# Four-wheeled unmanned ground vehicle for hire

**Who and why**
- An equipment rental firm lends it to estates, site crews and search teams.
- It carries heavy boxes where a van cannot go, under remote control.
- Hirers overload, bump and muddy it. It must come back working.

**Ratings**
- Payload 110 kg
- 36 V supply, 1,200 W rated
- Mass 44 kg without cargo, for a two-person lift
- IP44

**Size**
- At most 950 mm long and 650 mm wide
- Load area at least 450 x 400 mm, for steel storage boxes
- Boxes lifted no higher than 600 mm to clear the rim
- At least 120 mm free under the middle of the belly at ride height

**Use, fully laden**
- 20 km/h on firm level ground
- 15 km on farm tracks per charge
- Climbs a firm 10° slope and stays parked on it with the power off
- Turns within its own length on grass and asphalt
- One wheel crosses a 50 mm bump while the others stay on the ground
- Stops from 20 km/h within 6 m on the level, even with the battery full or disconnected
- Stops by itself when the radio link is lost
- The operator sees ahead and 50° to each side

**Hire depot**
- Batteries changed without tools and without unloading
- No punctures
- A worn tyre replaced without opening the drive

**Volume and cost**
- 100 a year
- Workshop cost aim: €9,000 each, batteries included

**Maker**
- A small sheet-metal and machine shop
- No money for moulds or press tools
- Two fitters do all final assembly

The designer's answer:

## What 110 kg does to a small vehicle

I expect about 50.6 kg of vehicle, so 160.6 kg laden, or 1,575 N. The camera has to stand ahead of the load, so the basket's middle lies 138 mm behind the middle of the wheelbase. A rear wheel then bears about 533 N and a front wheel 254 N. For hire use I size the suspension for 3 g: 1,600 N at a rear wheel.

A 10° slope with 5 % rolling resistance takes 273 + 78 = 351 N of pull.

## Turning, springing and driving

| Choice | Taken | Rejected, and why |
|---|---|---|
| Steering | Skid steering | Steered front wheels cannot turn the vehicle within its own length |
| Springing | Four swing arms | On a rigid frame, a 50 mm bump under one wheel lifts another |
| Drive | A motor in each wheel | Two inboard motors need chains along the arms, in the mud, for hirers to neglect |
| Energy | Two 720 Wh packs | One large pack leaves nothing running while it is changed |
| Hull | Folded 1.5 mm steel | A moulded hull needs a mould. Aluminium of 2.5 mm weighs 57 % as much, but costs more to buy and weld |

The cost aim settles the hull in steel. The mass target pays for it, and that miss is still open.

The hull is 386 mm wide, but its flanks slope in to a 234 mm floor. The arms swing under those flanks. A square hull of this width and depth would meet them even at rest. The tyres pass the hull's sides with 20 mm to spare, and the whole vehicle is 565 mm wide.

## Arms on one pin

The leading and trailing arms of a side share one 20 mm pin. Their forked eyes interleave, so each arm has two bushed eyes 27 mm apart. One pivot tube crosses the belly and holds both pins.

Each arm is 308 mm long and moves 12° up and 6° down, which is 64 mm and 31 mm at the wheel. The shock acts 68.7 mm from the pivot and the wheel 303 mm, a ratio of 4.4. Less the wheel's own weight, a laden rear shock carries 2.1 kN at rest and 6.4 kN at 3 g.

The pin works hard. At its seat a rear arm at 3 g bends it with 6.3 kN x 60 mm − 1.45 kN x 85 mm = 255 N m. On 679 mm³ that is 375 MPa, and about 530 MPa if the front arm strikes too. The pins are therefore turned from hardened and tempered 42CrMo4 bar.

The shock's lower lug is one piece with the milled knuckle, so no weld carries its force. Flanged sleeves carry the shocks, and their M8 bolts only clamp. At 3 g a rear sleeve works harder than the pin: 6.4 kN x 12 mm = 77 N m on 133 mm³ is 580 MPa, and the bolt's 15 kN on 61 mm² adds about 250 MPa on the compressed side. It is turned from such bar too, but tempered to yield at no less than 900 MPa, as ordinary bar of this thickness may yield at 750 MPa. A 3 g blow drives the arm to full bump, where the ratio is 4.7 and the rear shock carries 6.8 kN: about 590 MPa in the pin under both arms, and 865 MPa in the sleeve.

## Wheel, motor and parking lock in one housing

| Axis | Needed, laden | Available |
|---|---|---|
| Wheel | 11.1 N m on 10° | 12 N m rated, 30 peak, no gearing |
| Wheel bearings, 6203 | 1.4 kN in a sideways skid at a friction of 0.7: 0.3 kN of load, plus 373 N at the tyre x 126 / 44 mm | Static rating about 4.8 kN |
| Arm | 146 N m at the rear, 2.1 kN at the shock | Shock adjustable to 4 kN |
| Parking bolt | 1.1 kN if one holds 10° alone | 8 mm bolt; a 4.4 kN catch shears it at 88 MPa |
| Camera pan and tilt | About 0.02 N m | 0.06 N m rated |

At 20 km/h the wheel turns at 421 rpm. With 0.6 N m/A the motor generates 26.5 V, below even a 30 V battery.

The rotor shell is also the rim. The tyre is airless. A separate rim ring holds its outer bead, trapped by a disc with six screws. Taking these off frees the tyre and leaves the motor shut.

A sprung bolt inside each motor drops into a ring of twelve notches when its coil loses current. A wheel rolls at most about 66 mm before a notch comes round.

## Stopping with a full battery

The motors brake into the packs. When these are full or cut off, two 1.3 ohm resistors in parallel take 45² / 0.65 = 3.1 kW. They sit on a finned cooler in the nose. The laden vehicle carries 2.48 kJ at 20 km/h, and 3 kW gives 540 N at that speed, so it stops in 4.6 m. Friction brakes would add four wearing sets to service.

Loss of commands for half a second brakes the wheels, and then the locks drop.

## Basket and battery bay

The basket is 10 mm steel tube, with a floor sheet of 504 x 474 mm and a rim 516 mm above the ground. Two bearers carry it on the hull's side rails. The rear one takes 77 % of the load over a 401 mm span: 415 N x 83.5 mm on 441 mm³ gives 79 MPa at rest, 235 MPa at 3 g, in S355.

The packs slide out rearward under the basket, through a latched hatch that drops 90°. Rubber stops on the hatch press them home, and steel cheeks catch harder blows.

## Pieces and how 100 a year makes them

| Pieces | Material | Process, and what it asks |
|---|---|---|
| Tub, deck, nose, tail, hatch | Galvanised steel | Laser and brake, welded; flat faces |
| Pivot tube | S355 | Turned; pin seats reamed after welding |
| Side rails | 6061 | Laser-cut plate, milled, reamed in a jig |
| Knuckles | 7075 | Milled from bar |
| Arm tubes | 6061 | Sawn drawn tube, slotted and drilled |
| Rotor shells, motor covers | 6061 | Turned; bearing and magnet seats in one chucking on the shell |
| Axles, pins, shock sleeves, lock rings | 42CrMo4 | Turned, pins and sleeves from hardened and tempered bar, the sleeves' with a yield of at least 900 MPa; journals ground, lock rings hardened |
| Basket frames and ribs | S355 | Bent, all at 18 mm radius |
| Tower, hood, lid | 5052 | Laser; tower and hood folded |
| Camera yoke, receiver cap | PA12 | Printed, so no mould |

Motor cores, tyres, air shocks, bearings, packs, isolator, stop buttons, gimbal motors and radio are bought. The locking solenoid is not a catalogue item; a supplier must develop it.

## Cables that move with the arms

Each 8 mm motor cable leaves through the hollow axle and has a connector on the arm. It then swings inboard in one free loop to a gland in the hull floor. The loop is laid out to bend on 30 mm or more through the arm's travel. That is under four diameters, tight for a moving cable: its maker must confirm the flex life, or the loop must widen.

1,200 W at 36 V is 33 A, and the packs' peak is 48 A. The isolator, which breaks both packs, is rated 63 A.

## Building and servicing

1. Weld the hull, ream the pivot and shock seats, and coat.
2. Fit rails, glands, stop buttons, cooler and drive boards.
3. Build each motor, and clamp it in its arm.
4. Push in the pins, slide on the arms, and bolt on the shocks.
5. Fit the electronics shelf, tower, camera and lid, then the basket and packs.

The electronics lid lies under the basket, so reaching it means undoing four M6 bolts and lifting the basket off.

## Check against the brief

The model that follows still lacks the stronger rear wheel drives and shock sleeves asked for below. It cannot be released without them; the mass and the stop on a lost link await the buyer's answers.

| Target | Verdict |
|---|---|
| Payload 110 kg | Not shown: at 3 g and full bump the shocks' sleeves reach about 865 MPa, 4 % under their yield. A thicker sleeve or stronger steel must be worked out, then tested |
| 36 V, 1,200 W | Met: four 300 W motors |
| 44 kg | **Missed**: estimated 50.6 kg; 43 kg with the packs out. The stronger rear motors need 40 % more core, copper and magnet, now 2.15 kg in each. That adds about 1.7 kg, which makes 52.3 kg and 44.9 kg. Question to the buyer: may the packs always come out before a lift, with at least 0.9 kg taken off the hull and basket, or must at least 8.3 kg come off them at a higher price? |
| IP44 | To be tested |
| 950 x 650 mm | Met: 859 x 565 mm |
| Load area 450 x 400 mm, rim at most 600 mm | Met: 504 x 474 mm, 516 mm |
| 120 mm under the belly | Met: 165 mm in the middle and 157 mm at the hangers. Cable loops hang to an estimated 142 mm. At full bump the hangers fall to 93 mm |
| 20 km/h | Met by calculation: 26 km/h at 547 rpm |
| 15 km | To be tested: 1,440 Wh x 70 % against 158 N, a tenth of the weight, gives 23 km |
| Climb 10° | To be tested: 381 N rated against 351 N leaves 8 %, and the front wheels, with 156 N on each, need a grip of 0.56 |
| Park on 10° | Lock strength met by calculation: 1.1 kN shears the bolt at 22 MPa and bends a ring tooth at about 100 MPa, both of hardened steel; the solenoid is to be tested |
| Turn in its own length | **Missed** on dry asphalt by calculation: with a side friction of 0.5 it takes 30 N m a rear wheel, the motors' peak, and with the bearings' 0.7 it takes 42 N m. Asphalt with more grip may stall it. The front tyres slide at 22 N m, so only the rear motors, their drives and their plugs must be sized for 42 N m, or about 77 A, as 30 N m already takes 55 A, which adds mass and cost. Still to be checked: the tyres' grip on dry asphalt, whether the packs' 48 A feed such a turn, and whether the stronger plug passes the axle nut. Grass isn't shown: the present peak serves up to a side friction of 0.5, and the turf's has to be measured |
| 50 mm bump | To be tested: the travel is 64 mm up and 31 mm down, but whether the lightly loaded front wheel stays down depends on the shocks' pressure |
| Stop within 6 m | To be tested: 4.6 m calculated |
| Stop on lost link | To be tested: the half second's wait adds 2.8 m, so 7.4 m with the battery full. Question to the buyer: do the 6 m apply here? Then the wait must fall to 0.25 s |
| View 50° each side | Met: 60° |
| Batteries, punctures, tyres | Met by layout |
| €9,000 | Not costed; the steel hull and mould-free parts serve it, but all must be priced before release |
| 100 a year by two fitters | Open: the hours of final assembly have to be estimated |

The rearward basket also limits slopes. With the centre of gravity about 420 mm up and 196 mm ahead of the rear axle, the vehicle tips backward at 25°, and earlier as the rear squats. I limit it to 15° laden. The isolator sits in the tail, out of reach of anyone caught at the nose, so there is a stop button at each end: one on the bonnet and one beside the hatch. Either cuts the packs' supply to the drives; the motors then brake the wheels, and the locks drop. The price is two more openings to seal.

design.py (build123d, millimetres) builds the pieces and their assembly, and ends with product, the parts list, where each made piece names the folder of its shop programs. Its other words: bodies: what moves as one, the first standing still; joins: how the copies of a body hold; joints: a tree, each at 0 in the pose drawn; stops: copies that meet at the end of a range; loops: pins that close a linkage; rolls: how it runs on the floor; cables: drawn only; order: each copy with the way it comes from, and how far; show: about six seconds of the product at work; along: threaded on before the wire is fixed; slings: cloth or cord fast to two bodies; carries: the load of its use; yearly: how many are made in a year; spec: the ratings, loads, sizes and flows of such a product; drives: what moves each axis; tools: tool points with their payload. Part 1 of 4:

FILE: design.py
"""AtlasROVER: a skid-steered cargo rover with four hub motors on sprung swing arms. x forward, y left, z up."""

import math

from build123d import *


# Hull: sizes of its inner skin
SHEET, BEND_R = 1.5, 2
HULL_W, FLOOR_W = 191.5, 117  # half widths
FLOOR_Z, CHINE_Z, SHOULDER_Z, DECK_Z = 196.5, 307.5, 362.5, 378.5
DECK_W = HULL_W - (DECK_Z - SHOULDER_Z)
TAIL_X, HEEL_X, BONNET_X, CHINE_X, SHOULDER_X, CHIN_X = -373.5, -314, 196, 252, 279, 298
DECK_TOP, SIDE_Y = DECK_Z + SHEET, HULL_W + SHEET
BULKHEAD_T, FIT_UP = 1.5, 0.1
EDGE_BREAK = 0.3  # on cut edges that a hand meets, where the piece is too large to tumble
GROMMET = (25, 19, 29)  # hole, bore and flange
GROMMETS = [(-128, 272), (128, 272), (-125, 345), (-60, 350), (0, 350), (60, 350), (125, 345)]  # y, z in the bulkhead
GLAND_X, GLAND_Y, GLAND_OUT = 132, 103, 7  # motor glands in the floor, with their domes inside the hull, and how far they stand out
VENT_Y = 57
# Lid
LID_X, LID_L, LID_W, LID_LAP = -106, 488, 336, 20
GASKET_T, GASKET_SQUEEZED, LID_SCREWS, LID_SPACER_D = 3, 2, (6, 4), 10  # the lid is screwed down on spacers
LID_Z = DECK_TOP + GASKET_SQUEEZED
# Battery hatch
DOOR_W, DOOR_TOP, SILL = 97, 366, 20  # the opening: half width, top, sill up the slope
HATCH_W, HATCH_GAP, HATCH_LIP, HATCH_TOP = 106.5, 10.5, 9, 377
HINGE_D, HINGE_L, HINGE_Y, HINGE_UP, HATCH_TAIL = 10, 50, 60, 5, 4
HATCH_OPEN, STAY_D, STAY_X, STAY_Z, STAY_LOOP, STAY_EYE = 90, 2, -352, 316, 232, 4  # the wire stay is taut at HATCH_OPEN
LUG_W, LUG_T, LUG_HOLE, LUG_UP = 12, 2, 5, 7
SEAL_SQUEEZE, SWITCH_SEAL = 1.5, 0.8
SEAL_W, LATCH_Z, LATCH_D, LATCH_FLAT, CAM_L = 8, 344, 19, 16, 31
CAM_T, CAM_RAMP = 3, (14, 5)  # length and rise of the ramp that draws the hatch in
SWITCH_Y, SWITCH_Z, SWITCH_PLATE, SWITCH_PITCH = -143, 343, 64, 48
# Stop buttons: one in the tail, opposite the isolator, and one on the bonnet, so far ahead of the shoulder and across
STOP_AHEAD, STOP_Y, STOP_DEEP, STOP_RING = 10, -110, 22, (24, 44, 0.5)
# Battery bay
PACK_L, PACK_W, PACK_H, PACK_X, PACK_Y = 300, 90, 110, -22, 47.7
RUNNER, RUNNER_WALL, RUNNER_L, RUNNER_X = 18, 1, 196, (-270, -40)
TRAY_T, TRAY_X, TRAY_W, TRAY_TOP, TRAY_LIP = 1, -305, 94, 327, 24
PACK_Z = FLOOR_Z + RUNNER + TRAY_T
MOUTH_L, MOUTH_FLARE, MOUTH_TAB, MOUTH_RELIEF = 12, 20, 3, 5  # floor, walls and shelf flare toward the hatch
GLAND_RELIEF = (20, 5, 12)  # for the rear motor glands' domes: length, and reach into floor and wall
PACK_NOSE, PACK_TAPER = 8, 27
GUIDE, GUIDE_L, GUIDE_TIP, GUIDE_BEVEL = (5, 10), 220, 1, 10
SOCKET_Z, SOCKET_PITCH, SOCKET_GAP = 296, 56, 1.5  # the pack stops on the abutment, short of the socket's flange
ABUTMENT_L, LIP_LEFT = 120, 8  # the tray's lips are cut back between the shelf's screws
# The latched hatch clamps each pack against the abutment by a rubber stop, with 200 N, or 5 g. Steel cheeks beside the stop catch a harder blow while the plug is still 10 mm in.
PACK_STOP_L, STOP_SQUEEZE, CHEEK_T, CHEEK_GAP = 40, 2, 2, 1.5
PACK_PAD, PAD_Y, PAD_Z = (240, 10, 2), (14.5, 82), 226  # foam strips under the shelf and on the tray's walls take up the packs' play
# Electronics
SHELF_X, SHELF_L, SHELF_W, SHELF_T, SHELF_SCREWS = -155, 270, 236, 1.5, (230, 214)
PCB_T, PCB_EDGE, STANDOFF_L = 1.6, 4, 10
POWER_PCB, POWER_AT = (220, 96), (-15, -52)  # on the shelf
MAIN_PCB, MAIN_AT = (100, 80), (-60, 52)
RADIO, RADIO_AT, RADIO_PITCH = (64, 46, 16), (70, 55), 50
DRIVE_PCB, DRIVE_X, DRIVE_PITCH = (108, 52), 60.5, 54
SINK, SINK_SCREWS, PAD, PAD_X = (112, 220, 4), (60, 108), (24, 40, 7), 20  # the pad is squeezed to 6
# Brake cooler: a finned sink that closes a window in the nose, with the two brake resistors and their sensors on its back
COOLER, COOLER_WINDOW, COOLER_SCREWS = (186, 120, 4), (150, 86), (170, 104)
FINS, FIN_FIRST, FIN_PITCH, FIN_H, FIN_T, COOLER_RIB = 9, 9, 8, 17, (2, 1.8), 8  # on each side; root and tip; a rib under the middle fin takes the threads
RESISTOR, RESISTOR_AT, RESISTOR_FOOT, RESISTOR_PITCH, RESISTOR_THREAD = (60, 65, 24), (FIN_FIRST + FINS // 2 * FIN_PITCH, -8), 5, 57, 8.2
RESISTOR_POLES, SENSOR_Y, SENSOR_STUD, SENSOR_H = 36, 34, 6, 11
# Plugs on the boards: x, y from the board's middle
DRIVE_PLUGS = {"supply": (-18.5, 0), "phases": (45, 0), "hall": (-36, 22), "can in": (-49, 7), "can out": (-49, -7)}
POWER_PLUGS = {"pack 1": (-93, -20), "pack 2": (-93, 20), "drive 1": (73, -27), "drive 2": (73, -9), "drive 3": (73, 9), "drive 4": (73, 27), "resistor": (97, -6), "cooler": (58, 42), "main": (19.5, 42), "tail stop": (-93, 38), "nose stop": (97, -28)}
MAIN_PLUGS = {"power": (-14, -34), "can": (44, -20), "radio": (44, 1), "camera": (44, 22), "gnss": (15, 34), "gimbal": (-15, 34), "pack 1": (-44, 8), "pack 2": (-44, 23)}
# Suspension
TYRE_D, ARM_L, ARM_DROP, ARM_Y = 252, 308, 10, 191
BUMP, DROOP = 12, 6  # degrees of arm travel
PIVOT_Z = TYRE_D / 2 + ARM_L * math.sin(math.radians(ARM_DROP))
ARM_H, ARM_W, ARM_WALL, ARM_R, ARM_START, ARM_OVER = 40, 25, 2.5, 3, 32, 22
ARM_BOLTS, ARM_TIES = (52, 91), (114, 205)
ARM_SLOT_END, ARM_SLOT_R, ARM_SLOT_H = 83, 3.5, 4  # the knuckle's lug stands through a slot in the tube's top
SPIGOT_PLAY, SPIGOT_END, SPIGOT_EDGE, WINDOW, WINDOW_X = 0.3, 140, 1, (34, 20), 116
EDGE_FROM, SPIGOT_RELIEF = (37.5, 78), (35, 14)  # where the lower and the upper chamfers begin; place and radius of the relief at the shoulder
SPIGOT_H, SPIGOT_W = ARM_H - 2 * ARM_WALL - SPIGOT_PLAY, ARM_W - 2 * ARM_WALL - SPIGOT_PLAY
EYE_R, EYE_W, EYES, WEB_X = 19, 12, (-26.4, 0.8), 20.5  # each eye starts at EYES, across the arm
BUSH_D, BUSH_OD, BUSH_L, BUSH_FLANGE, BUSH_T = 20, 23, 11.5, 30, 1.5
STACK = 56.4  # four eyes and their bushes, with end play
PIVOT_TUBE_D, PIVOT_TUBE_BORE, PIN_IN, PIN_SCREW_IN = 28, 18, 64, 55
PIVOT_END = ARM_Y - STACK / 2
PIN_D, PIN_THREAD, PIN_BORE, PIN_HOLLOW = 19.96, 25, 12, 110
PIVOT_WASHER = (16.1, 30, 3)  # hardened; at 60 N m on the nut it presses the pin's shoulder with 210 MPa
KEEL_W, KEEL_L = 30, 226
HANGER_T, HANGER_W, HANGER_Y, HANGER_FOOT, HANGER_HEEL = 3, 44, 157, 157, FLOOR_W + 3
RIB_X, RIB_H, RIB_T, RIB_FIT = HANGER_W + HANGER_T / 2, 14, 2, 3  # ribs inside the flanks, behind the hangers' cheeks
BOSS_D, BOSS_L, BOSS_AT, BOSS_BLEND = 20, 34, (62, 30.5), 8  # head of the lug for the lower shock bolt: along and above the arm
BLOCK_L, BLOCK_BORE, BLOCK_HOLE, TORQUE_ARM, TORQUE_T = 64, 16.03, (16, 20), 35, 5
TORQUE_ENDS = (15, 9)  # radii of the torque plate round the axle and round its screw
RAIL_T, RAIL_H, RAIL_Z, POST_W, POST_EYE = 15, 16, 354, 17, 12
RAIL_SCREWS, RAIL_SCREW_Z, RAIL_THREAD = (-222, -135, 100), 352, 10.5
RAIL_POCKETS, RAIL_POCKET = ((-212, -145), (-125, -62), (-28, 28), (62, 90)), (10, 11)  # from and to; height and depth, on the hull's side
SHOCK_X, SHOCK_Z, SHOCK_EYE, SLEEVE_D = 45, 320, 24, 12
# Each shock turns on flanged sleeves, whose spigots bear its force (6.4 kN at the rear, laden, at 3 g); the M8 bolts, at 15 kN, only clamp them.
# The lower spigot stands in the lug. The upper one passes the rail and stands in the hull's side and its doubler, reamed as one, which it presses with 135 MPa.
SLEEVE_FLANGE, SLEEVE_SPIGOT, SPIGOT_SEAT, WASHER_T = (20, 2.5), 9, 9.5, 1.6
SHOCK_Y = SIDE_Y + RAIL_T + SLEEVE_FLANGE[1] + SHOCK_EYE / 2
DOUBLER_T, DOUBLER_W = 3, 36
UPPER_SPIGOT = RAIL_T + SHEET + DOUBLER_T - 0.5
MOTOR_CABLE_D, CABLE_UP, CABLE_BEND = 8, 14, 30
LOOP_TURN, LOOP_FOOT = (73, 144, 158), (104, 108, 150)  # the motor cable's free loop: where it turns back, and where it rises to its gland
PLUG_D, PLUG_TAIL, PLUG_L, PLUG_NOSE = 12.5, 10, 50, (9, 10)  # it passes the axle nut and the torque plate
# Motor wheel: z runs outward from the arm's outer face
BEAD_D, FLANGE_D, BEAD_Z, BEAD_W = 165, 182, 18.5, 52
TYRE_Z = BEAD_Z + BEAD_W / 2
KNOBS, KNOB_ARC, TYRE_STRETCH, TYRE_SQUEEZE = 28, 7.5, 2, 1  # the tyre is stretched over its seat, and squeezed by each flange
DISC_D, DISC_T, DISC_Z, LIP_Z = 175, 2, 74, 77
RIM_PCD, DISC_PCD, RIM_SCREWS, COVER_THREAD, DISC_THREAD, RING_SEAT = 156.5, 152, 6, 8, 7, 160
MAGNET_OD, MAGNET_ID, MAGNET_T, MAGNET_W, POLES = 148, 136, 2.5, 12, 30
STATOR_D, STATOR_BORE, STACK_Z, SLOTS, COIL_OVER = 135, 86, (33, 63), 27, 6  # 35 kPa of shear in the air gap at 30 N m
STATOR_KEY, STATOR_KEY_R = 5, 44  # a round key of the laminations clocks the stator on its carrier
BEARING, BEARING_Z, ABUTMENT, END_FLOAT = (17, 40, 12), (13, 57), 34, 0.2  # 6203, sealed, clearance C3
SEAL, COVER_Z, COVER_WEB, HUB_Z, HUB_D, SPIGOT_Z, COVER_RECESS = (22, 35, 7), 15.5, 2, 3.5, 50, 25, (23.5, 70.5)
O_RING, GROOVE_D, GROOVE_Z = (144, 2), 144.9, (20.6, 23.25)  # squeezed by 22%
SHELL_FLOOR, POCKET_R, WELL_D, WELL_Z = 72, (27.5, 72), 152, (30, 64.5)
RIM_POCKETS, RIM_POCKET_W, RIM_POCKET_ARC = (10, 8), 5, 44  # depths, under the cover and under the disc, between their screws
AXLE_SHANK, AXLE_FLATS, AXLE_END, AXLE_BORE, COLLAR_D, COLLAR_END, CARRIER_BORE = 16, 13, -51, 10, 24, 36, 20
SPACER_FLANGE, AXLE_HOLLOW = (34, 3), 25
LEAD_HOLE, LEAD_Z, KEY, KEY_L, KEY_Z, KEY_DEPTH = 8, 31, 6, 18, 46.5, 3.5
CABLE_SEAL, LEAD_SLEEVE = (AXLE_BORE, 8.1, 12.5, 12), (LEAD_HOLE, 6.8, 9.5, 6.9)  # hole, bore, flange and length
CARRIER_WEB, CARRIER_RIM, CARRIER_HUB, CARRIER_FLANGE = (45, 51), 40.5, 15.5, (44.5, 2)
CARRIER_HOLES, CARRIER_HOLE_D, CARRIER_PCD = (90, 180, 240, 300), 20, 55
HALL_R, HALL_ARC, HALL_T, HALL_SPACER, HALL_SCREWS = (28, 68.5), 92, 1.2, (3.2, 6, 20), [(-20, 28), (20, 28)]
HALL_SLOTS, HALL_NOTCH = 3, (1.7, 4.2, 4)  # the sensors stand in notches of the stator, so many slots apart
HALL_PLUGS = {"cable": (-4, 32.5), "lock": (8, 32.5)}
# Parking lock: a sprung bolt on the stator's carrier drops into a notched ring on the shell when its coil is without current.
# One bolt bears a laden rear wheel until the tyre skids, 2.2 kN, and twice that as it catches: 100 MPa in the coil's nose, 410 in a tooth, 2.6 kN on a pin.
LOCK_R, LOCK_COIL, LOCK_NOSE, LOCK_BOLT, LOCK_STROKE, LOCK_TIP = 31.5, (17, 19), (14, 7), 8, 4, 1
LOCK_RING, LOCK_NOTCHES, LOCK_NOTCH, LOCK_PCD, LOCK_SCREWS, LOCK_THREAD = (36, 72, 3.5), 12, 9, 47.5, 4, 7
LOCK_PILOT, LOCK_PIN, LOCK_PIN_SEAT = (39.88, 1), (4, 12), 9
# Release by hand: behind each notch the shell has a port, and one O-ring under the wheel disc closes them all.
# A hex key pushes the bolt back, and a quarter turn keeps it there.
PORT_D, PORT_RING, PORT_GROOVE, PORT_LAND, RELEASE_KEY = 4, 5, (4.2, 6), (35.5, 66.5), 2.5  # the ring's cord is squeezed by 16%
# Basket
TUBE_D, TUBE_R = 10, 18
TUBE_WALL, LONG_RIB_WALL = 1, 1.5  # the long ribs carry the floor
BASKET_X, BASKET_TOP, CROSS_Z = -138, 511, 392
LONG_Z = CROSS_Z + TUBE_D
END_X, END_Y, SIDE_X, BASKET_Y, CROSS_RIB_X, LONG_RIBS = 270, 234, 258, 252, 98, 5
MESH_T, MESH_SIZE, MESH_HOLE, MESH_PITCH, MESH_COUNT = 1.5, (504, 474), 28.5, 33, (15, 14)
BEARER_H, BEARER_L, BEARER_W, BEARER_WALL, BEARER_X = 10, 420, (40, 20), (1.5, 1), (-211, 105)  # rear and front; the rear one bears three quarters of the load
LEG_D, LEG_X, FOOT_T, FOOT_REACH = 8, (-225, 109), 3, 23
RAIL_Y, RAIL_TOP = SIDE_Y + RAIL_T / 2, RAIL_Z + RAIL_H / 2
FOOT_BOLTS = (LEG_X[0] - FOOT_REACH, LEG_X[1] + FOOT_REACH)
CARGO_Z = LONG_Z + TUBE_D / 2 + MESH_T
CAN, CAN_X, CAN_Y, CAN_PITCH = (148, 256, 181), -316, -100, 155
TALL_CAN, TALL_CAN_Y = (150, 108, 277), 166
STRAP_W, STRAP_T, STRAP_Y = 22, 1.2, (58, 14)
# Tower, camera and antennas
TOWER_T, TOWER_X, TOWER_FOOT, TOWER_W, WING_W, TOWER_SCREWS = 3, 165, 24, 45, 126, (-85, -30, 30, 85)
TOWER_WINDOWS = [((0, 442), (56, 84)), ((-68, 418), (48, 36)), ((68, 418), (48, 36))]  # y, z and size
HOOD_T, HOOD_Z, HOOD_X, HOOD_W, HOOD_EAVE, HOOD_SCREWS = 2, 505, (168, 360), 55, (15, 12), (187, 28)
CAP, CAP_X, CAP_WALL, CAP_PITCH = (90, 90, 31), 295, 2, 76
HOOD_HOLE_X, HOOD_GROMMET, CABLE_BUSH = 272, (12, 8, 16), (8, 6, 10)  # hole, bore and flange
MAST_D, MAST_WALL, MAST_Y, MAST_TOP, ANTENNA_TOP = 16, 2, 114, 722, 903
SOCKET_D, SOCKET_FOOT, SOCKET_L, SOCKET_FLOOR = 22, 408, 41, 4
MAST_X = TOWER_X + TOWER_T + SOCKET_D / 2
PAN_X, TILT_Z, CAMERA = 312, 421, (56, 44, 46)
GIMBAL_D, GIMBAL_BASE, GIMBAL_H, GIMBAL_PITCH, GIMBAL_BORE = 35, 6, 18, 20, 6
YOKE_T, YOKE_W, CRADLE_T, CRADLE_Y = 5, 30, 2, 26
PAN_RANGE, TILT_RANGE, PEG_D, PAN_PEG_R, PAN_PEG_H = (-60, 60), (-45, 30), 6, 24, 14  # two pegs on the yoke end both ranges
HEAD_X, HEAD_SOCKET_H, HEAD_PLUG_L = MAST_X + 3, 15, 38

# Fasteners, to their standards: head diameter and height, or spanner size and height
PITCH = {3: 0.5, 4: 0.7, 5: 0.8, 6: 1, 8: 1.25}
CLEAR = {3: 3.4, 4: 4.5, 5: 5.5, 6: 6.6, 8: 9}
CAP_HEAD = {3: (5.5, 3, 2.5), 4: (7, 4, 3), 5: (8.5, 5, 4), 6: (10, 6, 5), 8: (13, 8, 6)}
BUTTON_HEAD = {3: (5.7, 1.65, 2), 4: (7.6, 2.2, 2.5), 5: (9.5, 2.75, 3), 6: (10.5, 3.3, 4)}
LOCKNUT = {6: (10, 5.2, 7), 16: (24, 14.8, 19.6)}
CLINCH = {4: (5.4, 7.9), 5: (6.4, 8.7)}
STANDOFF_D, SUNK_HEAD, BONDED_SEAL, WELD_NUT = 4.2, {3: 6.72, 6: 13.44}, (4.5, 7, 1), (13, 9, 20, 2)

X, Y, Z = Vector(1, 0, 0), Vector(0, 1, 0), Vector(0, 0, 1)
UP = (Align.CENTER, Align.CENTER, Align.MIN)
SIDES = (-1, 1)  # right, left

# The tail's slope and the flanks: the way up each, and its outward normal
SLOPE = Vector(TAIL_X - HEEL_X, 0, CHINE_Z - FLOOR_Z).normalized()
SLOPE_OUT = Vector(-SLOPE.Z, 0, SLOPE.X)
FLANK = Vector(0, HULL_W - FLOOR_W, CHINE_Z - FLOOR_Z).normalized()
FLANK_OUT = Vector(0, FLANK.Z, -FLANK.Y)


def at(origin, z_dir=Z, x_dir=None):
    """A place whose z axis points along z_dir."""
    z_dir = Vector(z_dir)
    return Plane(origin, x_dir or (X if abs(z_dir.X) < 1e-6 else Y), z_dir).location


def grid(length, width):
    return [(a * length / 2, b * width / 2) for a in SIDES for b in SIDES]


def ring(diameter, count, first=0):
    return [(diameter / 2 * math.cos(a), diameter / 2 * math.sin(a)) for a in (math.radians(first + 360 * k / count) for k in range(count))]


def sided(p, side):
    return Vector(p.X, side * p.Y, p.Z)


def on_slope(up, out=0, y=0):
    """A point by the tail's slope: up from the heel, out from the inner skin."""
    return Vector(HEEL_X, y, FLOOR_Z) + SLOPE * up + SLOPE_OUT * out


def tail_chine(out, y=0):
    """The tail's crease, carried out from the inner skin."""
    return Vector(TAIL_X - out, y, CHINE_Z - out * math.tan(math.acos(SLOPE.Z) / 2))


def on_flank(x, up, side, out=SHEET):
    return sided(Vector(x, FLOOR_W, FLOOR_Z) + FLANK * up + FLANK_OUT * out, side)


def nose_tip():
    """Where the bonnet, the nose plate and the left cheek meet."""
    shoulder = Vector(SHOULDER_X, HULL_W, SHOULDER_Z)
    cheek = (Vector(CHINE_X, HULL_W, CHINE_Z) - shoulder).cross(Vector(CHIN_X, FLOOR_W, FLOOR_Z) - shoulder)
    fall = Vector(SHOULDER_X - BONNET_X, 0, SHOULDER_Z - DECK_Z)
    return shoulder + Y * (FLOOR_W - HULL_W) + fall * ((HULL_W - FLOOR_W) * cheek.Y / fall.dot(cheek))


def bore(start, along, diameter, depth):
    """A round hole in the part that is being built."""
    with Locations(at(start, along)):
        Cylinder(diameter / 2, depth, align=UP, mode=Mode.SUBTRACT)


def pierce(middle, along, diameter, reach=8):
    """A hole through a wall."""
    bore(Vector(middle) - Vector(along) * reach, along, diameter, 2 * reach)


def drilled(start, along, diameter, depth):
    """A blind hole, with the point of a 118 degree drill."""
    bore(start, along, diameter, depth)
    with Locations(at(Vector(start) + Vector(along) * depth, along)):
        Cone(diameter / 2, 0, 0.3 * diameter, align=UP, mode=Mode.SUBTRACT)


def tapped(start, along, size, depth):
    drilled(start, along, size - PITCH[size], depth + 2 * PITCH[size])
    bore(start, along, size, depth)


def outline(points, plane=Plane.XZ):
    """A sketch through (u, v) corners; a third number rounds that corner."""
    with BuildSketch(plane) as sketch:
        with BuildLine():
            Polyline(*[p[:2] for p in points], close=True)
        make_face()
        for u, v, radius in (p for p in points if len(p) == 3):
            fillet(sketch.vertices().sort_by_distance((u, v, 0))[0], radius)
    return sketch.sketch


def turned(profile):
    """A piece revolved about z from its (radius, z) profile."""
    with BuildPart() as piece:
        revolve(outline(profile), Axis.Z)
    return piece.part


def folded(facets, normal, thickness=SHEET, radius=BEND_R):
    """Sheet metal from the corners of its flat faces. Faces that share an edge are joined by a bend; the metal
    lies on the normal's side of the first face. A fourth number rounds a corner."""
    rounds = [[(Vector(*p[:3]), p[3]) for p in facet if isinstance(p, tuple) and len(p) == 4] for facet in facets]
    facets = [[Vector(*tuple(p)[:3]) for p in facet] for facet in facets]
    sides = lambda facet: list(zip(facet, facet[1:] + facet[:1]))
    facing = lambda facet: sum((a.cross(b) for a, b in sides(facet)), Vector()).normalized()
    same = lambda a, b: (a - b).length < 1e-6
    if facing(facets[0]).dot(Vector(normal)) < 0:
        facets[0].reverse()
    bends = []
    for k in range(1, len(facets)):
        shared = [(j, a, b, same(a, c)) for j in range(k) for a, b in sides(facets[j]) for c, d in sides(facets[k]) if same(a + b, c + d)]
        if shared[0][3]:
            facets[k].reverse()
        bends += [(j, k, a, b) for j, a, b, _ in shared]
    normals = [facing(facet) for facet in facets]
    faces = [Face(Wire.make_polygon(facet)) for facet in facets]
    for k, corners in enumerate(rounds):
        for point, size in corners:
            faces[k] = faces[k].fillet_2d(size, [faces[k].vertices().sort_by_distance(point)[0]])
    solids, arcs = [], []
    for j, k, a, b in bends:
        along = (b - a).normalized()
        into = {j: normals[j].cross(along), k: along.cross(normals[k])}
        outside = normals[k].dot(into[j]) < 0
        reach = radius if outside else radius + thickness
        angle = normals[j].get_angle(normals[k])
        back = reach * math.tan(math.radians(angle / 2))
        first, last = 0, (b - a).length
        for i, way in into.items():
            p, q = a - along * 3, b + along * 3
            faces[i] = faces[i].cut(Face(Wire.make_polygon([p - way, q - way, q + way * back, p + way * back]))).faces()[0]
            ends = [(Vector(v) - a).dot(along) for v in faces[i].vertices() if abs((Vector(v) - a).dot(way) - back) < 1e-5]
            first = max(first, min(ends, key=abs))
            last = min(last, min(ends, key=lambda e: abs(e - (b - a).length)))
        p, q, n = a + into[j] * back + along * first, a + into[j] * back + along * last, normals[j]
        axis = Axis(p - n * reach, along) if outside else Axis(p + n * reach, -along)
        arcs.append(Solid.revolve(Face(Wire.make_polygon([p, q, q + n * thickness, p + n * thickness])), angle, axis))
    solids = [Solid.extrude(face, n * thickness) for face, n in zip(faces, normals)]
    return solids[0].fuse(*solids[1:], *arcs, tol=1e-5).clean()


# ---------------------------------------------------------------- hull

LID_HOLES = sorted({(a * (LID_L - LID_LAP), b * (LID_W - LID_LAP)) for i in range(LID_SCREWS[0]) for j in range(LID_SCREWS[1])
                    for a, b in [(i / (LID_SCREWS[0] - 1) - 0.5, j / (LID_SCREWS[1] - 1) - 0.5)] if 0.5 in (abs(a), abs(b))})
MOTOR_GLANDS = [at((end * GLAND_X, side * GLAND_Y, FLOOR_Z - SHEET), -Z, X) for side in SIDES for end in (1, -1)]
DECK_GLANDS = [at((MAST_X, side * MAST_Y, DECK_TOP)) for side in SIDES]
VENT, HEAD_PORT = at((MAST_X, VENT_Y, DECK_TOP)), at((HEAD_X, 0, DECK_TOP))
BONNET_FALL = Vector(SHOULDER_X - BONNET_X, 0, SHOULDER_Z - DECK_Z).normalized()
BONNET_OUT = Vector(-BONNET_FALL.Z, 0, BONNET_FALL.X)
STOP_PORTS = [at((TAIL_X - SHEET, -SWITCH_Y, SWITCH_Z), -X), at(Vector(SHOULDER_X, STOP_Y, SHOULDER_Z) + BONNET_FALL * STOP_AHEAD + BONNET_OUT * SHEET, BONNET_OUT)]
PLATE_HOLES = [(DRIVE_X + x, y) for x, y in grid(*SINK_SCREWS)]
NOSE_UP = nose_tip() - Vector(CHIN_X, FLOOR_W, FLOOR_Z)
NOSE_OUT = Y.cross(NOSE_UP).normalized()
NOSE = at(Vector(CHIN_X, 0, FLOOR_Z) + NOSE_UP / 2 + NOSE_OUT * SHEET, NOSE_OUT, Y)  # the middle of its outer face
COOLER_HOLES = grid(*COOLER_SCREWS) + [(0, side * COOLER_SCREWS[1] / 2) for side in SIDES]
TOWER_SCREW_X = TOWER_X - TOWER_FOOT + 9


def make_tub():
    def half(s):
        heel, chin = (HEEL_X, s * FLOOR_W, FLOOR_Z), (CHIN_X, s * FLOOR_W, FLOOR_Z)
        chine = [(TAIL_X, s * HULL_W, CHINE_Z), (CHINE_X, s * HULL_W, CHINE_Z)]
        shoulder = [(TAIL_X, s * HULL_W, SHOULDER_Z), (SHOULDER_X, s * HULL_W, SHOULDER_Z)]
        return [[chin, heel, *chine], [*chine, *shoulder[::-1]], [*shoulder, (BONNET_X, s * DECK_W, DECK_Z), (TAIL_X, s * DECK_W, DECK_Z)]]

    floor = [(HEEL_X, -FLOOR_W, FLOOR_Z), (CHIN_X, -FLOOR_W, FLOOR_Z), (CHIN_X, FLOOR_W, FLOOR_Z), (HEEL_X, FLOOR_W, FLOOR_Z)]
    with BuildPart() as tub:
        add(folded([floor, *half(-1), *half(1)], -Z))
        for gland in MOTOR_GLANDS:
            pierce(gland.position, gland.z_axis.direction, 16.2)  # M16 gland
        for side in SIDES:
            for x in RAIL_SCREWS:
                pierce((x, side * HULL_W, RAIL_SCREW_Z), Y, CLEAR[5])
            for x in (-SHOCK_X, SHOCK_X):
                pierce((x, side * HULL_W, SHOCK_Z), Y, SLEEVE_D)  # H7
        for x, y in PLATE_HOLES:
            pierce((x, y, FLOOR_Z), Z, CLEAR[4])
    return tub.part


def make_tail():
    upper = lambda s: [(TAIL_X, s * DOOR_W, DOOR_TOP, 6), (TAIL_X, s * DOOR_W, CHINE_Z), (TAIL_X, s * HULL_W, CHINE_Z), (TAIL_X, s * HULL_W, SHOULDER_Z), (TAIL_X, s * DECK_W, DECK_Z)]
    lower = lambda s: [(*on_slope(SILL, 0, s * DOOR_W), 2), (TAIL_X, s * DOOR_W, CHINE_Z), (TAIL_X, s * HULL_W, CHINE_Z), (HEEL_X, s * FLOOR_W, FLOOR_Z)]
    with BuildPart() as tail:
        add(folded([upper(-1) + upper(1)[::-1], lower(-1) + lower(1)[::-1]], -X))
        pierce((TAIL_X, SWITCH_Y, SWITCH_Z), X, 12)
        pierce(STOP_PORTS[0].position, X, 16.2)  # M16 stop button
        for y, z in grid(SWITCH_PITCH, SWITCH_PITCH):
            pierce((TAIL_X, SWITCH_Y + y, SWITCH_Z + z), X, CLEAR[4])
    return tail.part


def make_nose():
    chin, tip = lambda s: Vector(CHIN_X, s * FLOOR_W, FLOOR_Z), lambda s: sided(nose_tip(), s)
    cheek = lambda s: [chin(s), (CHINE_X, s * HULL_W, CHINE_Z), (SHOULDER_X, s * HULL_W, SHOULDER_Z), tip(s)]
    with BuildPart() as nose:
        add(folded([[chin(-1), chin(1), tip(1), tip(-1)], cheek(-1), cheek(1)], X))
        with BuildSketch(Plane(NOSE)):
            RectangleRounded(*COOLER_WINDOW, 4)
            with Locations(*COOLER_HOLES):
                Circle(CLINCH[5][0] / 2)
        extrude(amount=-SHEET, mode=Mode.SUBTRACT)
    return nose.part


def make_deck():
    top = lambda s: [(TAIL_X, s * DECK_W, DECK_Z), (BONNET_X, s * DECK_W, DECK_Z)]
    bonnet = lambda s: [(BONNET_X, s * DECK_W, DECK_Z), (SHOULDER_X, s * HULL_W, SHOULDER_Z), sided(nose_tip(), s)]
    with BuildPart() as deck:
        add(folded([top(-1) + top(1)[::-1], bonnet(-1) + bonnet(1)[::-1]], Z))
        with BuildSketch(Plane((LID_X, 0, DECK_Z))):
            RectangleRounded(LID_L - 2 * LID_LAP, LID_W - 2 * LID_LAP, 10)
            with Locations(*LID_HOLES, *[(TOWER_SCREW_X - LID_X, y) for y in TOWER_SCREWS]):
                Circle(CLINCH[5][0] / 2)
        extrude(amount=SHEET, mode=Mode.SUBTRACT)
        for port in (*DECK_GLANDS, VENT):
            pierce(port.position, Z, 12.2)  # M12 gland
        pierce(HEAD_PORT.position, Z, 16.2)  # M16 panel socket
        pierce(STOP_PORTS[1].position, BONNET_OUT, 16.2)  # M16 stop button
    return deck.part


def make_lid():
    with BuildPart() as lid:
        with BuildSketch():
            RectangleRounded(LID_L, LID_W, 10)
            with Locations(*LID_HOLES):
                Circle(CLEAR[5] / 2, mode=Mode.SUBTRACT)
        extrude(amount=SHEET)
    return lid.part


def make_lid_gasket():
    """Closed-cell EPDM foam, drawn into the deck and the lid that squeeze it."""
    with BuildPart() as gasket:
        with BuildSketch():
            RectangleRounded(LID_L, LID_W, 10)
            RectangleRounded(LID_L - 2 * LID_LAP, LID_W - 2 * LID_LAP, 10, mode=Mode.SUBTRACT)
            with Locations(*LID_HOLES):
                Circle(LID_SPACER_D / 2, mode=Mode.SUBTRACT)
        extrude(amount=GASKET_T)
    return gasket.part


def make_bulkhead():
    """Lies in its own x, y as the hull's section lies in y, z."""
    half = lambda s: [(s * (FLOOR_W - FIT_UP), FLOOR_Z, 3), (s * (HULL_W - FIT_UP), CHINE_Z, 3), (s * (HULL_W - FIT_UP), SHOULDER_Z, 3), (s * (DECK_W - FIT_UP), DECK_Z - FIT_UP, 3)]
    with BuildPart() as bulkhead:
        with BuildSketch():
            add(outline(half(-1) + half(1)[::-1], Plane.XY))
            with Locations(*GROMMETS):
                Circle(GROMMET[0] / 2, mode=Mode.SUBTRACT)
            with Locations((-PACK_Y, SOCKET_Z), (PACK_Y, SOCKET_Z)):
                RectangleRounded(38, 20, 3, mode=Mode.SUBTRACT)
                with GridLocations(SOCKET_PITCH, 0, 2, 1):
                    Circle(CLEAR[4] / 2, mode=Mode.SUBTRACT)
            with Locations((-PACK_Y, 240), (PACK_Y, 240)):
                RectangleRounded(80, 56, 10, mode=Mode.SUBTRACT)  # air passes between the bays
        extrude(amount=BULKHEAD_T)
    return bulkhead.part


def mouth(a, b, outward):
    """A lead-in behind the edge from a to b: the corners that it adds to that edge, and its flared face."""
    a, b = Vector(a), Vector(b)
    inset = (b - a).normalized() * MOUTH_RELIEF
    corners = [a + inset, a + inset - X * MOUTH_TAB, b - inset - X * MOUTH_TAB, b - inset]
    flare = (outward * math.sin(math.radians(MOUTH_FLARE)) - X * math.cos(math.radians(MOUTH_FLARE))) * MOUTH_L
    return corners, [*corners[1:3], (*(corners[2] + flare), 3), (*(corners[1] + flare), 3)]


def make_pack_tray():
    """Its tongue starts below the sill, so that a pack slides up it."""
    front = -BULKHEAD_T / 2
    edge = lambda y, z: [(TRAY_X, y, z), (front, y, z)]
    root, tongue = mouth((TRAY_X, TRAY_W, PACK_Z), (TRAY_X, -TRAY_W, PACK_Z), -Z)
    wing = lambda s: mouth((TRAY_X, s * TRAY_W, TRAY_TOP), (TRAY_X, s * TRAY_W, PACK_Z), Y * s)
    wall = lambda s: edge(s * TRAY_W, PACK_Z) + edge(s * TRAY_W, TRAY_TOP)[::-1] + wing(s)[0]
    lip = lambda s: edge(s * TRAY_W, TRAY_TOP) + [(*p, 3) for p in edge(s * (TRAY_W + TRAY_LIP), TRAY_TOP)[::-1]]
    floor = edge(-TRAY_W, PACK_Z) + edge(TRAY_W, PACK_Z)[::-1] + root
    with BuildPart() as tray:
        add(folded([floor, wall(-1), wall(1), lip(-1), lip(1), tongue, wing(-1)[1], wing(1)[1]], -Z, TRAY_T))
        with BuildSketch(Plane.XZ):
            with Locations(((TRAY_X + front) / 2, (PACK_Z + TRAY_TOP) / 2)), GridLocations(140, 0, 2, 1):
                RectangleRounded(124, 80, 12)
        extrude(amount=TRAY_W + 2 * SHEET, both=True, mode=Mode.SUBTRACT)
        with BuildSketch(Plane((sum(RUNNER_X) / 2, 0, PACK_Z))):
            with GridLocations(0, 2 * PACK_Y, 1, 2):
                SlotOverall(208, 62)  # the packs slide on the strips beside them
        extrude(amount=-TRAY_T, mode=Mode.SUBTRACT)
        with BuildSketch(Plane((SHELF_X, 0, TRAY_TOP))):
            with GridLocations(0, 2 * (TRAY_W + LIP_LEFT + TRAY_LIP), 1, 2):
                RectangleRounded(SHELF_SCREWS[0] - TRAY_LIP, 2 * TRAY_LIP, 8)
        extrude(amount=2 * TRAY_T, both=True, mode=Mode.SUBTRACT)
        for side in SIDES:
            for normal, reach in zip((Z, Y), GLAND_RELIEF[1:]):
                with BuildSketch(Plane((-GLAND_X, side * TRAY_W, PACK_Z), X, normal)):
                    RectangleRounded(GLAND_RELIEF[0], 2 * reach, 2)
                extrude(amount=BEND_R + TRAY_T, both=True, mode=Mode.SUBTRACT)
        for x, y in grid(*SHELF_SCREWS):
            pierce((SHELF_X + x, y, TRAY_TOP), Z, CLINCH[4][0])
    return tray.part


def square_tube(length):
    with BuildPart() as tube:
        with BuildSketch():
            RectangleRounded(RUNNER, RUNNER, RUNNER_WALL + 1)
            RectangleRounded(RUNNER - 2 * RUNNER_WALL, RUNNER - 2 * RUNNER_WALL, 1, mode=Mode.SUBTRACT)
        extrude(amount=length / 2, both=True)
    return tube.part


def make_tray_runner():
    return square_tube(RUNNER_L)


def make_pack_abutment():
    """Welded across the tray: the packs' forward stop."""
    return square_tube(ABUTMENT_L)


def make_pack_pad():
    """Stuck on at z = 0, and drawn into the pack that squeezes it."""
    with BuildPart() as pad:
        Box(*PACK_PAD, align=UP)
    return pad.part


def make_pack_guide():
    """Pointed toward the hatch; z runs across the hull."""
    point = (GUIDE[0] - GUIDE_TIP) / 2 / math.tan(math.radians(GUIDE_BEVEL))
    half = lambda s: [(0, s * GUIDE_TIP / 2), (point, s * GUIDE[0] / 2), (GUIDE_L, s * GUIDE[0] / 2)]
    with BuildPart() as guide:
        extrude(outline(half(-1) + half(1)[::-1]), GUIDE[1] / 2, both=True)
    return guide.part


def flank_z(y):
    """Height of the flank's outer face at y."""
    foot = on_flank(0, 0, 1)
    return foot.Z + (y - foot.Y) * FLANK.Z / FLANK.Y


def make_hanger():
    """Its origin is on the pivot axis, in the middle of the hull; it stands on the left."""
    low, top, heel = HANGER_FOOT - PIVOT_Z, flank_z(HANGER_Y) - PIVOT_Z, HANGER_HEEL
    edge = lambda s: [(s * HANGER_W, HANGER_Y, low), (s * HANGER_W, HANGER_Y, top)]
    cheek = lambda s: edge(s) + [(s * HANGER_W, heel, flank_z(heel) - PIVOT_Z), (s * HANGER_W, heel + 12, low, 6)]
    with BuildPart() as hanger:
        add(folded([edge(-1) + edge(1)[::-1], cheek(-1), cheek(1)], Y, HANGER_T, HANGER_T))
        pierce((0, HANGER_Y, 0), Y, PIVOT_TUBE_D + 0.2)
    return hanger.part


def make_hanger_web():
    """Stands on the pivot tube in the bulkhead's plane, which takes the tube's pull. Its x, y are the hull's y, z."""
    low = PIVOT_Z + PIVOT_TUBE_D / 2
    with BuildPart() as web:
        extrude(outline([(HANGER_HEEL, low), (HANGER_Y, low), (HANGER_Y, flank_z(HANGER_Y)), (HANGER_HEEL, flank_z(HANGER_HEEL))], Plane.XY), HANGER_T / 2, both=True)
    return web.part


def make_flank_rib():
    """Spans the flank from crease to crease. Its x, y are the hull's y, z."""
    low, high = on_flank(0, RIB_FIT, 1, 0), Vector(0, HULL_W, CHINE_Z) - FLANK * RIB_FIT
    with BuildPart() as rib:
        extrude(outline([(low.Y, low.Z), (high.Y, high.Z), (high.Y - RIB_H / FLANK.Z, high.Z, 3), (low.Y, low.Z + RIB_H / FLANK.Y, 3)], Plane.XY), RIB_T / 2, both=True)
    return rib.part


def make_keel():
    """Leads the pivot tube's pull into the belly, under the bulkhead."""
    with BuildPart() as keel:
        with BuildSketch():
            RectangleRounded(KEEL_W, KEEL_L, 4)
        extrude(amount=SHEET)
    return keel.part


SEAT_END, SEAT_ROUGH = PIVOT_END - PIN_IN, BUSH_D - 0.5  # the seats are reamed once the tube is welded in
PIVOT_TUBE_BORE_PROFILE = [(BUSH_D / 2 + 0.5, PIVOT_END), (BUSH_D / 2, PIVOT_END - 0.5), (BUSH_D / 2, SEAT_END), (SEAT_ROUGH / 2, SEAT_END), (PIVOT_TUBE_BORE / 2, SEAT_END - 0.45)]


PIN_SCREWS = [at((0, -PIVOT_TUBE_D / 2, side * (PIVOT_END - PIN_SCREW_IN)), -Y) for side in SIDES]


def make_pivot_tube():
    """A countersunk screw from below, along y, holds each pin in its seat."""
    half = [(PIVOT_TUBE_D / 2, PIVOT_END), *PIVOT_TUBE_BORE_PROFILE]
    with BuildPart() as tube:
        revolve(outline(half + [(r, -z) for r, z in half[::-1]]), Axis.Z)
        with Locations(*PIN_SCREWS):
            CounterSinkHole(CLEAR[6] / 2, SUNK_HEAD[6] / 2, PIVOT_TUBE_D / 2, 90)
    return tube.part


RAIL_X = (FOOT_BOLTS[0] - RAIL_T / 2, FOOT_BOLTS[1] + RAIL_T / 2)


def rail_outline():
    with BuildSketch() as flat:
        with Locations((sum(RAIL_X) / 2, RAIL_Z)):
            Rectangle(RAIL_X[1] - RAIL_X[0], RAIL_H)
        with Locations((-SHOCK_X, SHOCK_Z), (SHOCK_X, SHOCK_Z)):
            Rectangle(POST_W, RAIL_Z - SHOCK_Z, align=(Align.CENTER, Align.MIN))
            Circle(POST_EYE)
        fillet([v for v in flat.vertices() if abs(abs(v.X) - SHOCK_X) < POST_W and SHOCK_Z + 1 < v.Y < RAIL_Z], 6)
    return flat.sketch


def make_side_rail(side):
    """Carries two shock sleeves and, on its round ends, two feet of the basket. z = 0 is the face on the hull."""
    with BuildPart() as rail:
        extrude(rail_outline(), -side * RAIL_T, Z)
        with BuildSketch(Plane((sum(RAIL_X) / 2, RAIL_Z, -side * RAIL_T / 2), X, Y)):
            SlotOverall(RAIL_X[1] - RAIL_X[0], RAIL_T)
        extrude(amount=RAIL_Z - SHOCK_Z + RAIL_H, both=True, mode=Mode.INTERSECT)
        with Locations(*[at((x, SHOCK_Z, -side * RAIL_T), -side * Z) for x in (-SHOCK_X, SHOCK_X)]):
            CounterSinkHole(SLEEVE_D / 2, SLEEVE_D / 2 + 0.5, counter_sink_angle=90)  # H7
        for x in RAIL_SCREWS:
            tapped((x, RAIL_SCREW_Z, 0), -side * Z, 5, RAIL_THREAD)
        with BuildSketch():
            for start, end in RAIL_POCKETS:
                with Locations(((start + end) / 2, RAIL_Z)):
                    SlotOverall(end - start, RAIL_POCKET[0])
        extrude(amount=-side * RAIL_POCKET[1], mode=Mode.SUBTRACT)
        for x in FOOT_BOLTS:
            pierce((x, RAIL_Z, -side * RAIL_T / 2), Y, CLEAR[6], RAIL_H)
    return rail.part


def make_right_rail():
    return make_side_rail(-1)


def make_left_rail():
    return make_side_rail(1)


def make_doubler():
    """Welded inside the hull and reamed with it for a shock's sleeve; then the bolt's nut is welded on."""
    with BuildPart() as doubler:
        with BuildSketch():
            with Locations((0, 15)):
                RectangleRounded(DOUBLER_W, 51, 4)
            Circle(SLEEVE_D / 2, mode=Mode.SUBTRACT)  # H7
        extrude(amount=DOUBLER_T)
    return doubler.part


# ---------------------------------------------------------------- battery hatch and isolator

HATCH_OUT = SHEET + HATCH_GAP
HATCH_X = TAIL_X - HATCH_OUT - SHEET  # its outer face
HINGE_AT = on_slope(HINGE_UP, SHEET + HATCH_GAP / 2)


def make_hatch():
    relief, mitre = 3, 5
    chine = lambda s: tail_chine(HATCH_OUT, s * HATCH_W)
    top = lambda s: Vector(TAIL_X - HATCH_OUT, s * HATCH_W, HATCH_TOP)
    foot = lambda s, up: on_slope(up, HATCH_OUT, s * HATCH_W)
    upper = lambda s: [top(s) - Y * s * relief, top(s) - Y * s * relief - Z * relief, top(s) - Z * relief, chine(s) + Z * mitre, chine(s) + Z * mitre - Y * s * 4, chine(s) - Y * s * 4]
    lower = lambda s: [chine(s) - Y * s * 4, chine(s) - SLOPE * mitre - Y * s * 4, chine(s) - SLOPE * mitre, foot(s, HINGE_UP + 4), foot(s, HINGE_UP + 4) - Y * s * 4, foot(s, HINGE_UP - HATCH_TAIL) - Y * s * 4]
    lip = lambda a, b, way: [a, b, b + way * HATCH_LIP, a + way * HATCH_LIP]
    lips = [lip(upper(-1)[0], upper(1)[0], X), *[lip(*upper(s)[2:4], X) for s in SIDES], *[lip(*lower(s)[2:4], -SLOPE_OUT) for s in SIDES]]
    with BuildPart() as hatch:
        add(folded([upper(-1) + upper(1)[::-1], lower(-1) + lower(1)[::-1], *lips], -X, SHEET, SHEET))
        with BuildSketch(Plane((HATCH_X, 0, LATCH_Z), Y, X)):
            Circle(LATCH_D / 2 + 0.1)
            Rectangle(LATCH_FLAT + 0.2, 2 * LATCH_D, mode=Mode.INTERSECT)
        extrude(amount=SHEET, mode=Mode.SUBTRACT)
    return hatch.part

def make_hatch_seal():
    """Hollow rubber strip round the opening, drawn into the hatch and the tail that squeeze it."""
    side = lambda out, low, high: [on_slope(low, out), tail_chine(out), Vector(TAIL_X - out, 0, high)]
    flat = lambda points: [(p.X, p.Z) for p in points]
    with BuildPart() as seal:
        extrude(outline(flat(side(HATCH_OUT + SEAL_SQUEEZE / 2, SILL - SEAL_W, DOOR_TOP + SEAL_W) + side(SHEET - SEAL_SQUEEZE / 2, SILL - SEAL_W, DOOR_TOP + SEAL_W)[::-1])), DOOR_W + SEAL_W - 1, both=True)
        extrude(outline(flat(side(HATCH_OUT + 1, SILL, DOOR_TOP) + side(0, SILL, DOOR_TOP)[::-1])), DOOR_W, both=True, mode=Mode.SUBTRACT)
    return seal.part


def stop_outline(face):
    """From the hatch to a face that stands so far ahead of the packs' rear ends."""
    low, high, x = on_slope(30, HATCH_OUT), on_slope(58, HATCH_OUT), PACK_X - PACK_L + face
    return [(low.X, low.Z), (high.X, high.Z), (x, high.Z), (x, low.Z + 8)]


PACK_STOP = stop_outline(STOP_SQUEEZE)
CHEEK_Y = [side * (PACK_Y + way * (PACK_STOP_L / 2 + CHEEK_GAP + CHEEK_T)) for side in SIDES for way in SIDES]


def make_pack_stop():
    """Solid rubber of 55 Shore A, drawn into the pack that it presses."""
    with BuildPart() as stop:
        extrude(outline(PACK_STOP, Plane.XY), PACK_STOP_L / 2, both=True)
    return stop.part


def make_stop_cheek():
    with BuildPart() as cheek:
        extrude(outline([(*p, 2) if k > 1 else p for k, p in enumerate(stop_outline(-CHEEK_GAP))], Plane.XY), CHEEK_T / 2, both=True)
    return cheek.part


STAY_LUGS = [at((STAY_X, 0, DECK_Z), X, -Z), at((HATCH_X + SHEET, 0, STAY_Z), Z, X)]


def make_stay_lug():
    """Stands along x on the face that it is welded to."""
    with BuildPart() as lug:
        with BuildSketch(Plane.XY.offset(-LUG_T / 2)):
            Rectangle(LUG_UP, LUG_W, align=(Align.MIN, Align.CENTER))
            with Locations((LUG_UP, 0)):
                Circle(LUG_W / 2)
                Circle(LUG_HOLE / 2, mode=Mode.SUBTRACT)
        extrude(amount=LUG_T)
    return lug.part


def make_hatch_stay():
    """Wire rope with an eye at each end. With the hatch shut it hangs behind the gap between the packs."""
    top, end = [(lug * Pos(LUG_UP + STAY_EYE + (LUG_HOLE - STAY_D) / 2 - 0.2, 0, 0)).position for lug in STAY_LUGS]
    knee = end - Z * 24
    low = knee - SLOPE * ((knee.Z - STAY_LOOP) / SLOPE.Z)
    turn = low - SLOPE_OUT * 16
    with BuildPart() as stay:
        with BuildLine() as path:
            FilletPolyline(top - Z * STAY_EYE, (top.X, 0, knee.Z), turn, low, knee, end - Z * STAY_EYE, radius=6)
        with BuildSketch(Plane(top - Z * STAY_EYE)):
            Circle(0.45 * STAY_D)
        sweep(path=path.wire())
        with Locations(at(top, Y), at(end, Y)):
            Torus(STAY_EYE, STAY_D / 2)
    return stay.part


def make_hinge_half(pin):
    """Half of a weld-on bullet hinge along z, with the flag that is welded at +x or -x."""
    s, r, end = 1 if pin else -1, HINGE_D / 2, HINGE_L / 2
    middle = [(0, -18), (3, -18), (3, 0.1)] if pin else [(0, -19), (3.05, -19), (3.05, -0.1)]
    with BuildPart() as half:
        revolve(outline([*middle, (r, s * 0.1), (r, s * (end - 4)), (r - 3, s * end), (0, s * end)]), Axis.Z)
        with Locations((s * (HATCH_GAP / 2 - 0.75), 0, s * (end - 4 + 0.1) / 2)):
            Box(1.5, 4, end - 4.1)
    return half.part


def make_latch_body():
    with BuildPart() as body:
        revolve(outline([(4.05, -10), (LATCH_D / 2, -10), (LATCH_D / 2, 0), (14, 0), (14, 3), (12, 5), (4.05, 5)]), Axis.Z)
        with Locations((0, 0, -10)), GridLocations(LATCH_FLAT + 4, 0, 2, 1):
            Box(4, LATCH_D, 10, align=UP, mode=Mode.SUBTRACT)
    return body.part


def make_latch_wing():
    with BuildPart() as wing:
        revolve(outline([(0, -13.5), (4, -13.5), (4, 5.1), (11, 5.1), (10, 12), (0, 12)]), Axis.Z)
        extrude(outline([(-15, 11), (15, 11), (14, 30, 5), (-14, 30, 5)]), 5, both=True)
        with Locations((0, 0, -16.4)):
            Box(5.6, 5.6, 3, align=UP)
        bore((0, 0, -16.4), Z, 4, 10)
    return wing.part


def make_latch_cam():
    """Its leading side, at -x, is bent away from the tail as a ramp."""
    w, knee, root = 9, -3, 12
    tip, low = knee - CAM_RAMP[0], -CAM_RAMP[1]
    with BuildPart() as cam:
        extrude(outline([(w, 0), (w, CAM_T), (knee, CAM_T), (tip, low + CAM_T), (tip, low), (knee, 0)], Plane.XZ.offset(-root)), CAM_L - root, Y)
        extrude(outline([(-w, -w, 5), (w, -w, 5), (w, root), (knee, root), (-w, 4)], Plane.XY), CAM_T, Z)
        Cylinder(CAM_L + 1, 4 * CAM_RAMP[1], mode=Mode.INTERSECT)
        Box(5.7, 5.7, CAM_T, align=UP, mode=Mode.SUBTRACT)
    return cam.part


def make_isolator_plate():
    with BuildPart() as plate:
        with BuildSketch():
            RectangleRounded(SWITCH_PLATE, SWITCH_PLATE, 4)
        extrude(amount=8)
        revolve(outline([(0, 8), (29.5, 8), (28.5, 24, 1), (25, 24), (25, 12), (0, 12)]), Axis.Z)
        pierce((0, 0, 6), Z, 8.1)
        for x, y in grid(SWITCH_PITCH, SWITCH_PITCH):
            pierce((x, y, 4), Z, CLEAR[4], 4)
            bore((x, y, 4.5), Z, 8, 3.5)
        with Locations((0, 0, 17)), PolarLocations(27, 1, 205):
            Box(8, 9, 7, mode=Mode.SUBTRACT)  # for a padlock
    return plate.part


def make_isolator_gasket():
    with BuildPart() as gasket:
        with BuildSketch():
            RectangleRounded(SWITCH_PLATE, SWITCH_PLATE, 4)
            Circle(10, mode=Mode.SUBTRACT)
            with Locations(*grid(SWITCH_PITCH, SWITCH_PITCH)):
                Circle(2, mode=Mode.SUBTRACT)
        extrude(amount=-1)
    return gasket.part


def make_isolator_knob():
    with BuildPart() as knob:
        revolve(outline([(0, -14), (4, -14), (4, 12.1), (24.5, 12.1), (24.5, 22, 1.5), (0, 23)]), Axis.Z)
        with BuildSketch(Plane.XY.offset(21)):
            SlotOverall(46, 13, rotation=35)
        extrude(amount=19, taper=6)
    return knob.part


def make_stop_button():
    """z = 0 is its sealing flange on the hull."""
    return turned([(0, -STOP_DEEP), (7, -STOP_DEEP), (7, -8), (8, -8), (8, 0), (10.5, 0), (10.5, 9), (15, 11), (15, 18, 2), (0, 20)])


def make_isolator_body():
    with BuildPart() as body:
        with BuildSketch():
            RectangleRounded(58, 58, 5)
        extrude(amount=-22)
        with Locations((0, 0, -36)):
            Box(50, 44, 28)
        bore((0, 0, 0), -Z, 8.1, 14)
        for x, y in grid(SWITCH_PITCH, SWITCH_PITCH):
            bore((x, y, 0), -Z, 4, 12)
    return body.part


# ---------------------------------------------------------------- packs and boards


def make_pack():
    """Its origin is under the middle of the front face."""
    with BuildPart() as pack:
        with BuildSketch(Plane.YZ.offset(-PACK_NOSE)) as section:
            with Locations((0, PACK_H / 2)):
                RectangleRounded(PACK_W, PACK_H, 6)
        extrude(amount=PACK_NOSE - PACK_L)
        extrude(section.sketch, PACK_NOSE, taper=PACK_TAPER)
        with BuildSketch(Plane.XY.offset(PACK_H - 32)):
            with Locations((-PACK_L, 0)):
                RectangleRounded(60, 74, 10)
                RectangleRounded(44, 58, 4, mode=Mode.SUBTRACT)
        extrude(amount=14)
        with Locations((0, 0, SOCKET_Z - PACK_Z)):
            Box(26, 34.4, 16.4, mode=Mode.SUBTRACT)
    return pack.part


def make_pack_socket():
    """z points from the bulkhead to the pack."""
    deep = -PACK_X - BULKHEAD_T / 2 - SOCKET_GAP
    with BuildPart() as socket:
        with BuildSketch():
            RectangleRounded(SOCKET_PITCH + 14, 26, 4)
        extrude(amount=deep)
        with Locations((0, 0, -8)):
            Box(34, 16, deep + SOCKET_GAP + 20, align=UP)
        chamfer(socket.edges().group_by(Axis.Z)[-1], 1.5)
        for side in SIDES:
            bore((side * SOCKET_PITCH / 2, 0, 0), Z, 4, 12)
    return socket.part


def board_holes(size):
    """One at each corner, and two more across the middle of a long board."""
    length, width = size[0] - 2 * PCB_EDGE, size[1] - 2 * PCB_EDGE
    return grid(length, width) + [(0, side * width / 2) for side in SIDES if length > 150]


def make_board(size):
    with BuildPart() as board:
        with BuildSketch():
            RectangleRounded(*size, 2)
            with Locations(*board_holes(size)):
                Circle(1.6, mode=Mode.SUBTRACT)
        extrude(amount=PCB_T)
    return board.part


def make_drive_board():
    return make_board(DRIVE_PCB)


def make_power_board():
    return make_board(POWER_PCB)


def make_main_board():
    return make_board(MAIN_PCB)


DRIVE_Y = [(k - 1.5) * DRIVE_PITCH for k in range(4)]
SINK_STANDOFFS = [(x, middle + y) for middle in DRIVE_Y for x, y in board_holes(DRIVE_PCB)]
SHELF_STANDOFFS = [(mx + x, my + y) for (mx, my), size in ((POWER_AT, POWER_PCB), (MAIN_AT, MAIN_PCB)) for x, y in board_holes(size)]
RADIO_HOLES = [(RADIO_AT[0] + s * RADIO_PITCH / 2, RADIO_AT[1]) for s in SIDES]


def make_heat_plate():
    with BuildPart() as plate:
        with BuildSketch():
            RectangleRounded(*SINK[:2], 4)
            with Locations(*SINK_STANDOFFS):
                Circle(STANDOFF_D / 2, mode=Mode.SUBTRACT)
            with Locations(*grid(*SINK_SCREWS)):
                Circle(2, mode=Mode.SUBTRACT)  # M4
        extrude(amount=SINK[2])
    return plate.part


def make_thermal_pad():
    with BuildPart() as pad:
        with BuildSketch():
            RectangleRounded(*PAD[:2], 1)
        extrude(amount=PAD[2])
    return pad.part


FIN_X = [side * (FIN_FIRST + k * FIN_PITCH) for side in SIDES for k in range(FINS)]
RESISTOR_HOLES = [(x, RESISTOR_AT[1] + y) for x, y in grid(2 * RESISTOR_AT[0], RESISTOR_PITCH)]
SENSOR_HOLES = [(side * RESISTOR_AT[0], SENSOR_Y) for side in SIDES]


def cooler_section():
    """x and z of the extruded profile, whose back is z = 0."""
    half, base, (root, tip) = COOLER[0] / 2, COOLER[2], FIN_T
    points = [(half, base), (half, 0), (-half, 0), (-half, base)]
    for x in sorted(FIN_X):
        rib = [(COOLER_RIB / 2, base), (COOLER_RIB / 2, base + COOLER_RIB)] if abs(x) == RESISTOR_AT[0] else []
        flank = [*rib, (root / 2, base + COOLER_RIB * bool(rib)), (tip / 2, base + FIN_H)]  # the small radii of roots and tips are left out
        points += [(x - u, z) for u, z in flank] + [(x + u, z) for u, z in flank[::-1]]
    return points


def make_brake_cooler():
    """Its fins run up the nose, in the open air."""
    with BuildPart() as cooler:
        extrude(outline(cooler_section()), COOLER[1] / 2, both=True)
        for x, y in COOLER_HOLES:
            pierce((x, y, 0), Z, CLEAR[5])
        for x, y in RESISTOR_HOLES + SENSOR_HOLES:
            tapped((x, y, 0), Z, 4, RESISTOR_THREAD)
    return cooler.part


def make_cooler_gasket():
    """Closed-cell silicone foam, squeezed like the lid's; it also keeps the cooler's heat from the hull."""
    with BuildPart() as gasket:
        with BuildSketch():
            RectangleRounded(*COOLER[:2], 2)
            RectangleRounded(*COOLER_WINDOW, 4, mode=Mode.SUBTRACT)
            with Locations(*COOLER_HOLES):
                Circle(LID_SPACER_D / 2, mode=Mode.SUBTRACT)
        extrude(amount=GASKET_T)
    return gasket.part


def make_brake_resistor():
    """Its foot lies on a bed of thermal paste."""
    w, l, h = RESISTOR
    with BuildPart() as resistor:
        Box(w, l, RESISTOR_FOOT, align=UP)
        Box(w, RESISTOR_PITCH - 10, h, align=UP)
        with Locations((0, 0, h)), GridLocations(RESISTOR_POLES, 0, 2, 1):
            Cylinder(5, 6, align=UP)  # terminals
        for side in SIDES:
            pierce((0, side * RESISTOR_PITCH / 2, 0), Z, CLEAR[4])
    return resistor.part


def make_cooler_sensor(flats):
    """Thermostat or thermistor, on an M4 stud below z = 0."""
    with BuildPart() as sensor:
        revolve(outline([(0, -SENSOR_STUD), (2, -SENSOR_STUD), (2, 0), (0.48 * flats, 0), (0.48 * flats, SENSOR_H), (0, SENSOR_H)]), Axis.Z)
        with BuildSketch():
            RegularPolygon(flats / 2, 6, major_radius=False)
        extrude(amount=4)
    return sensor.part
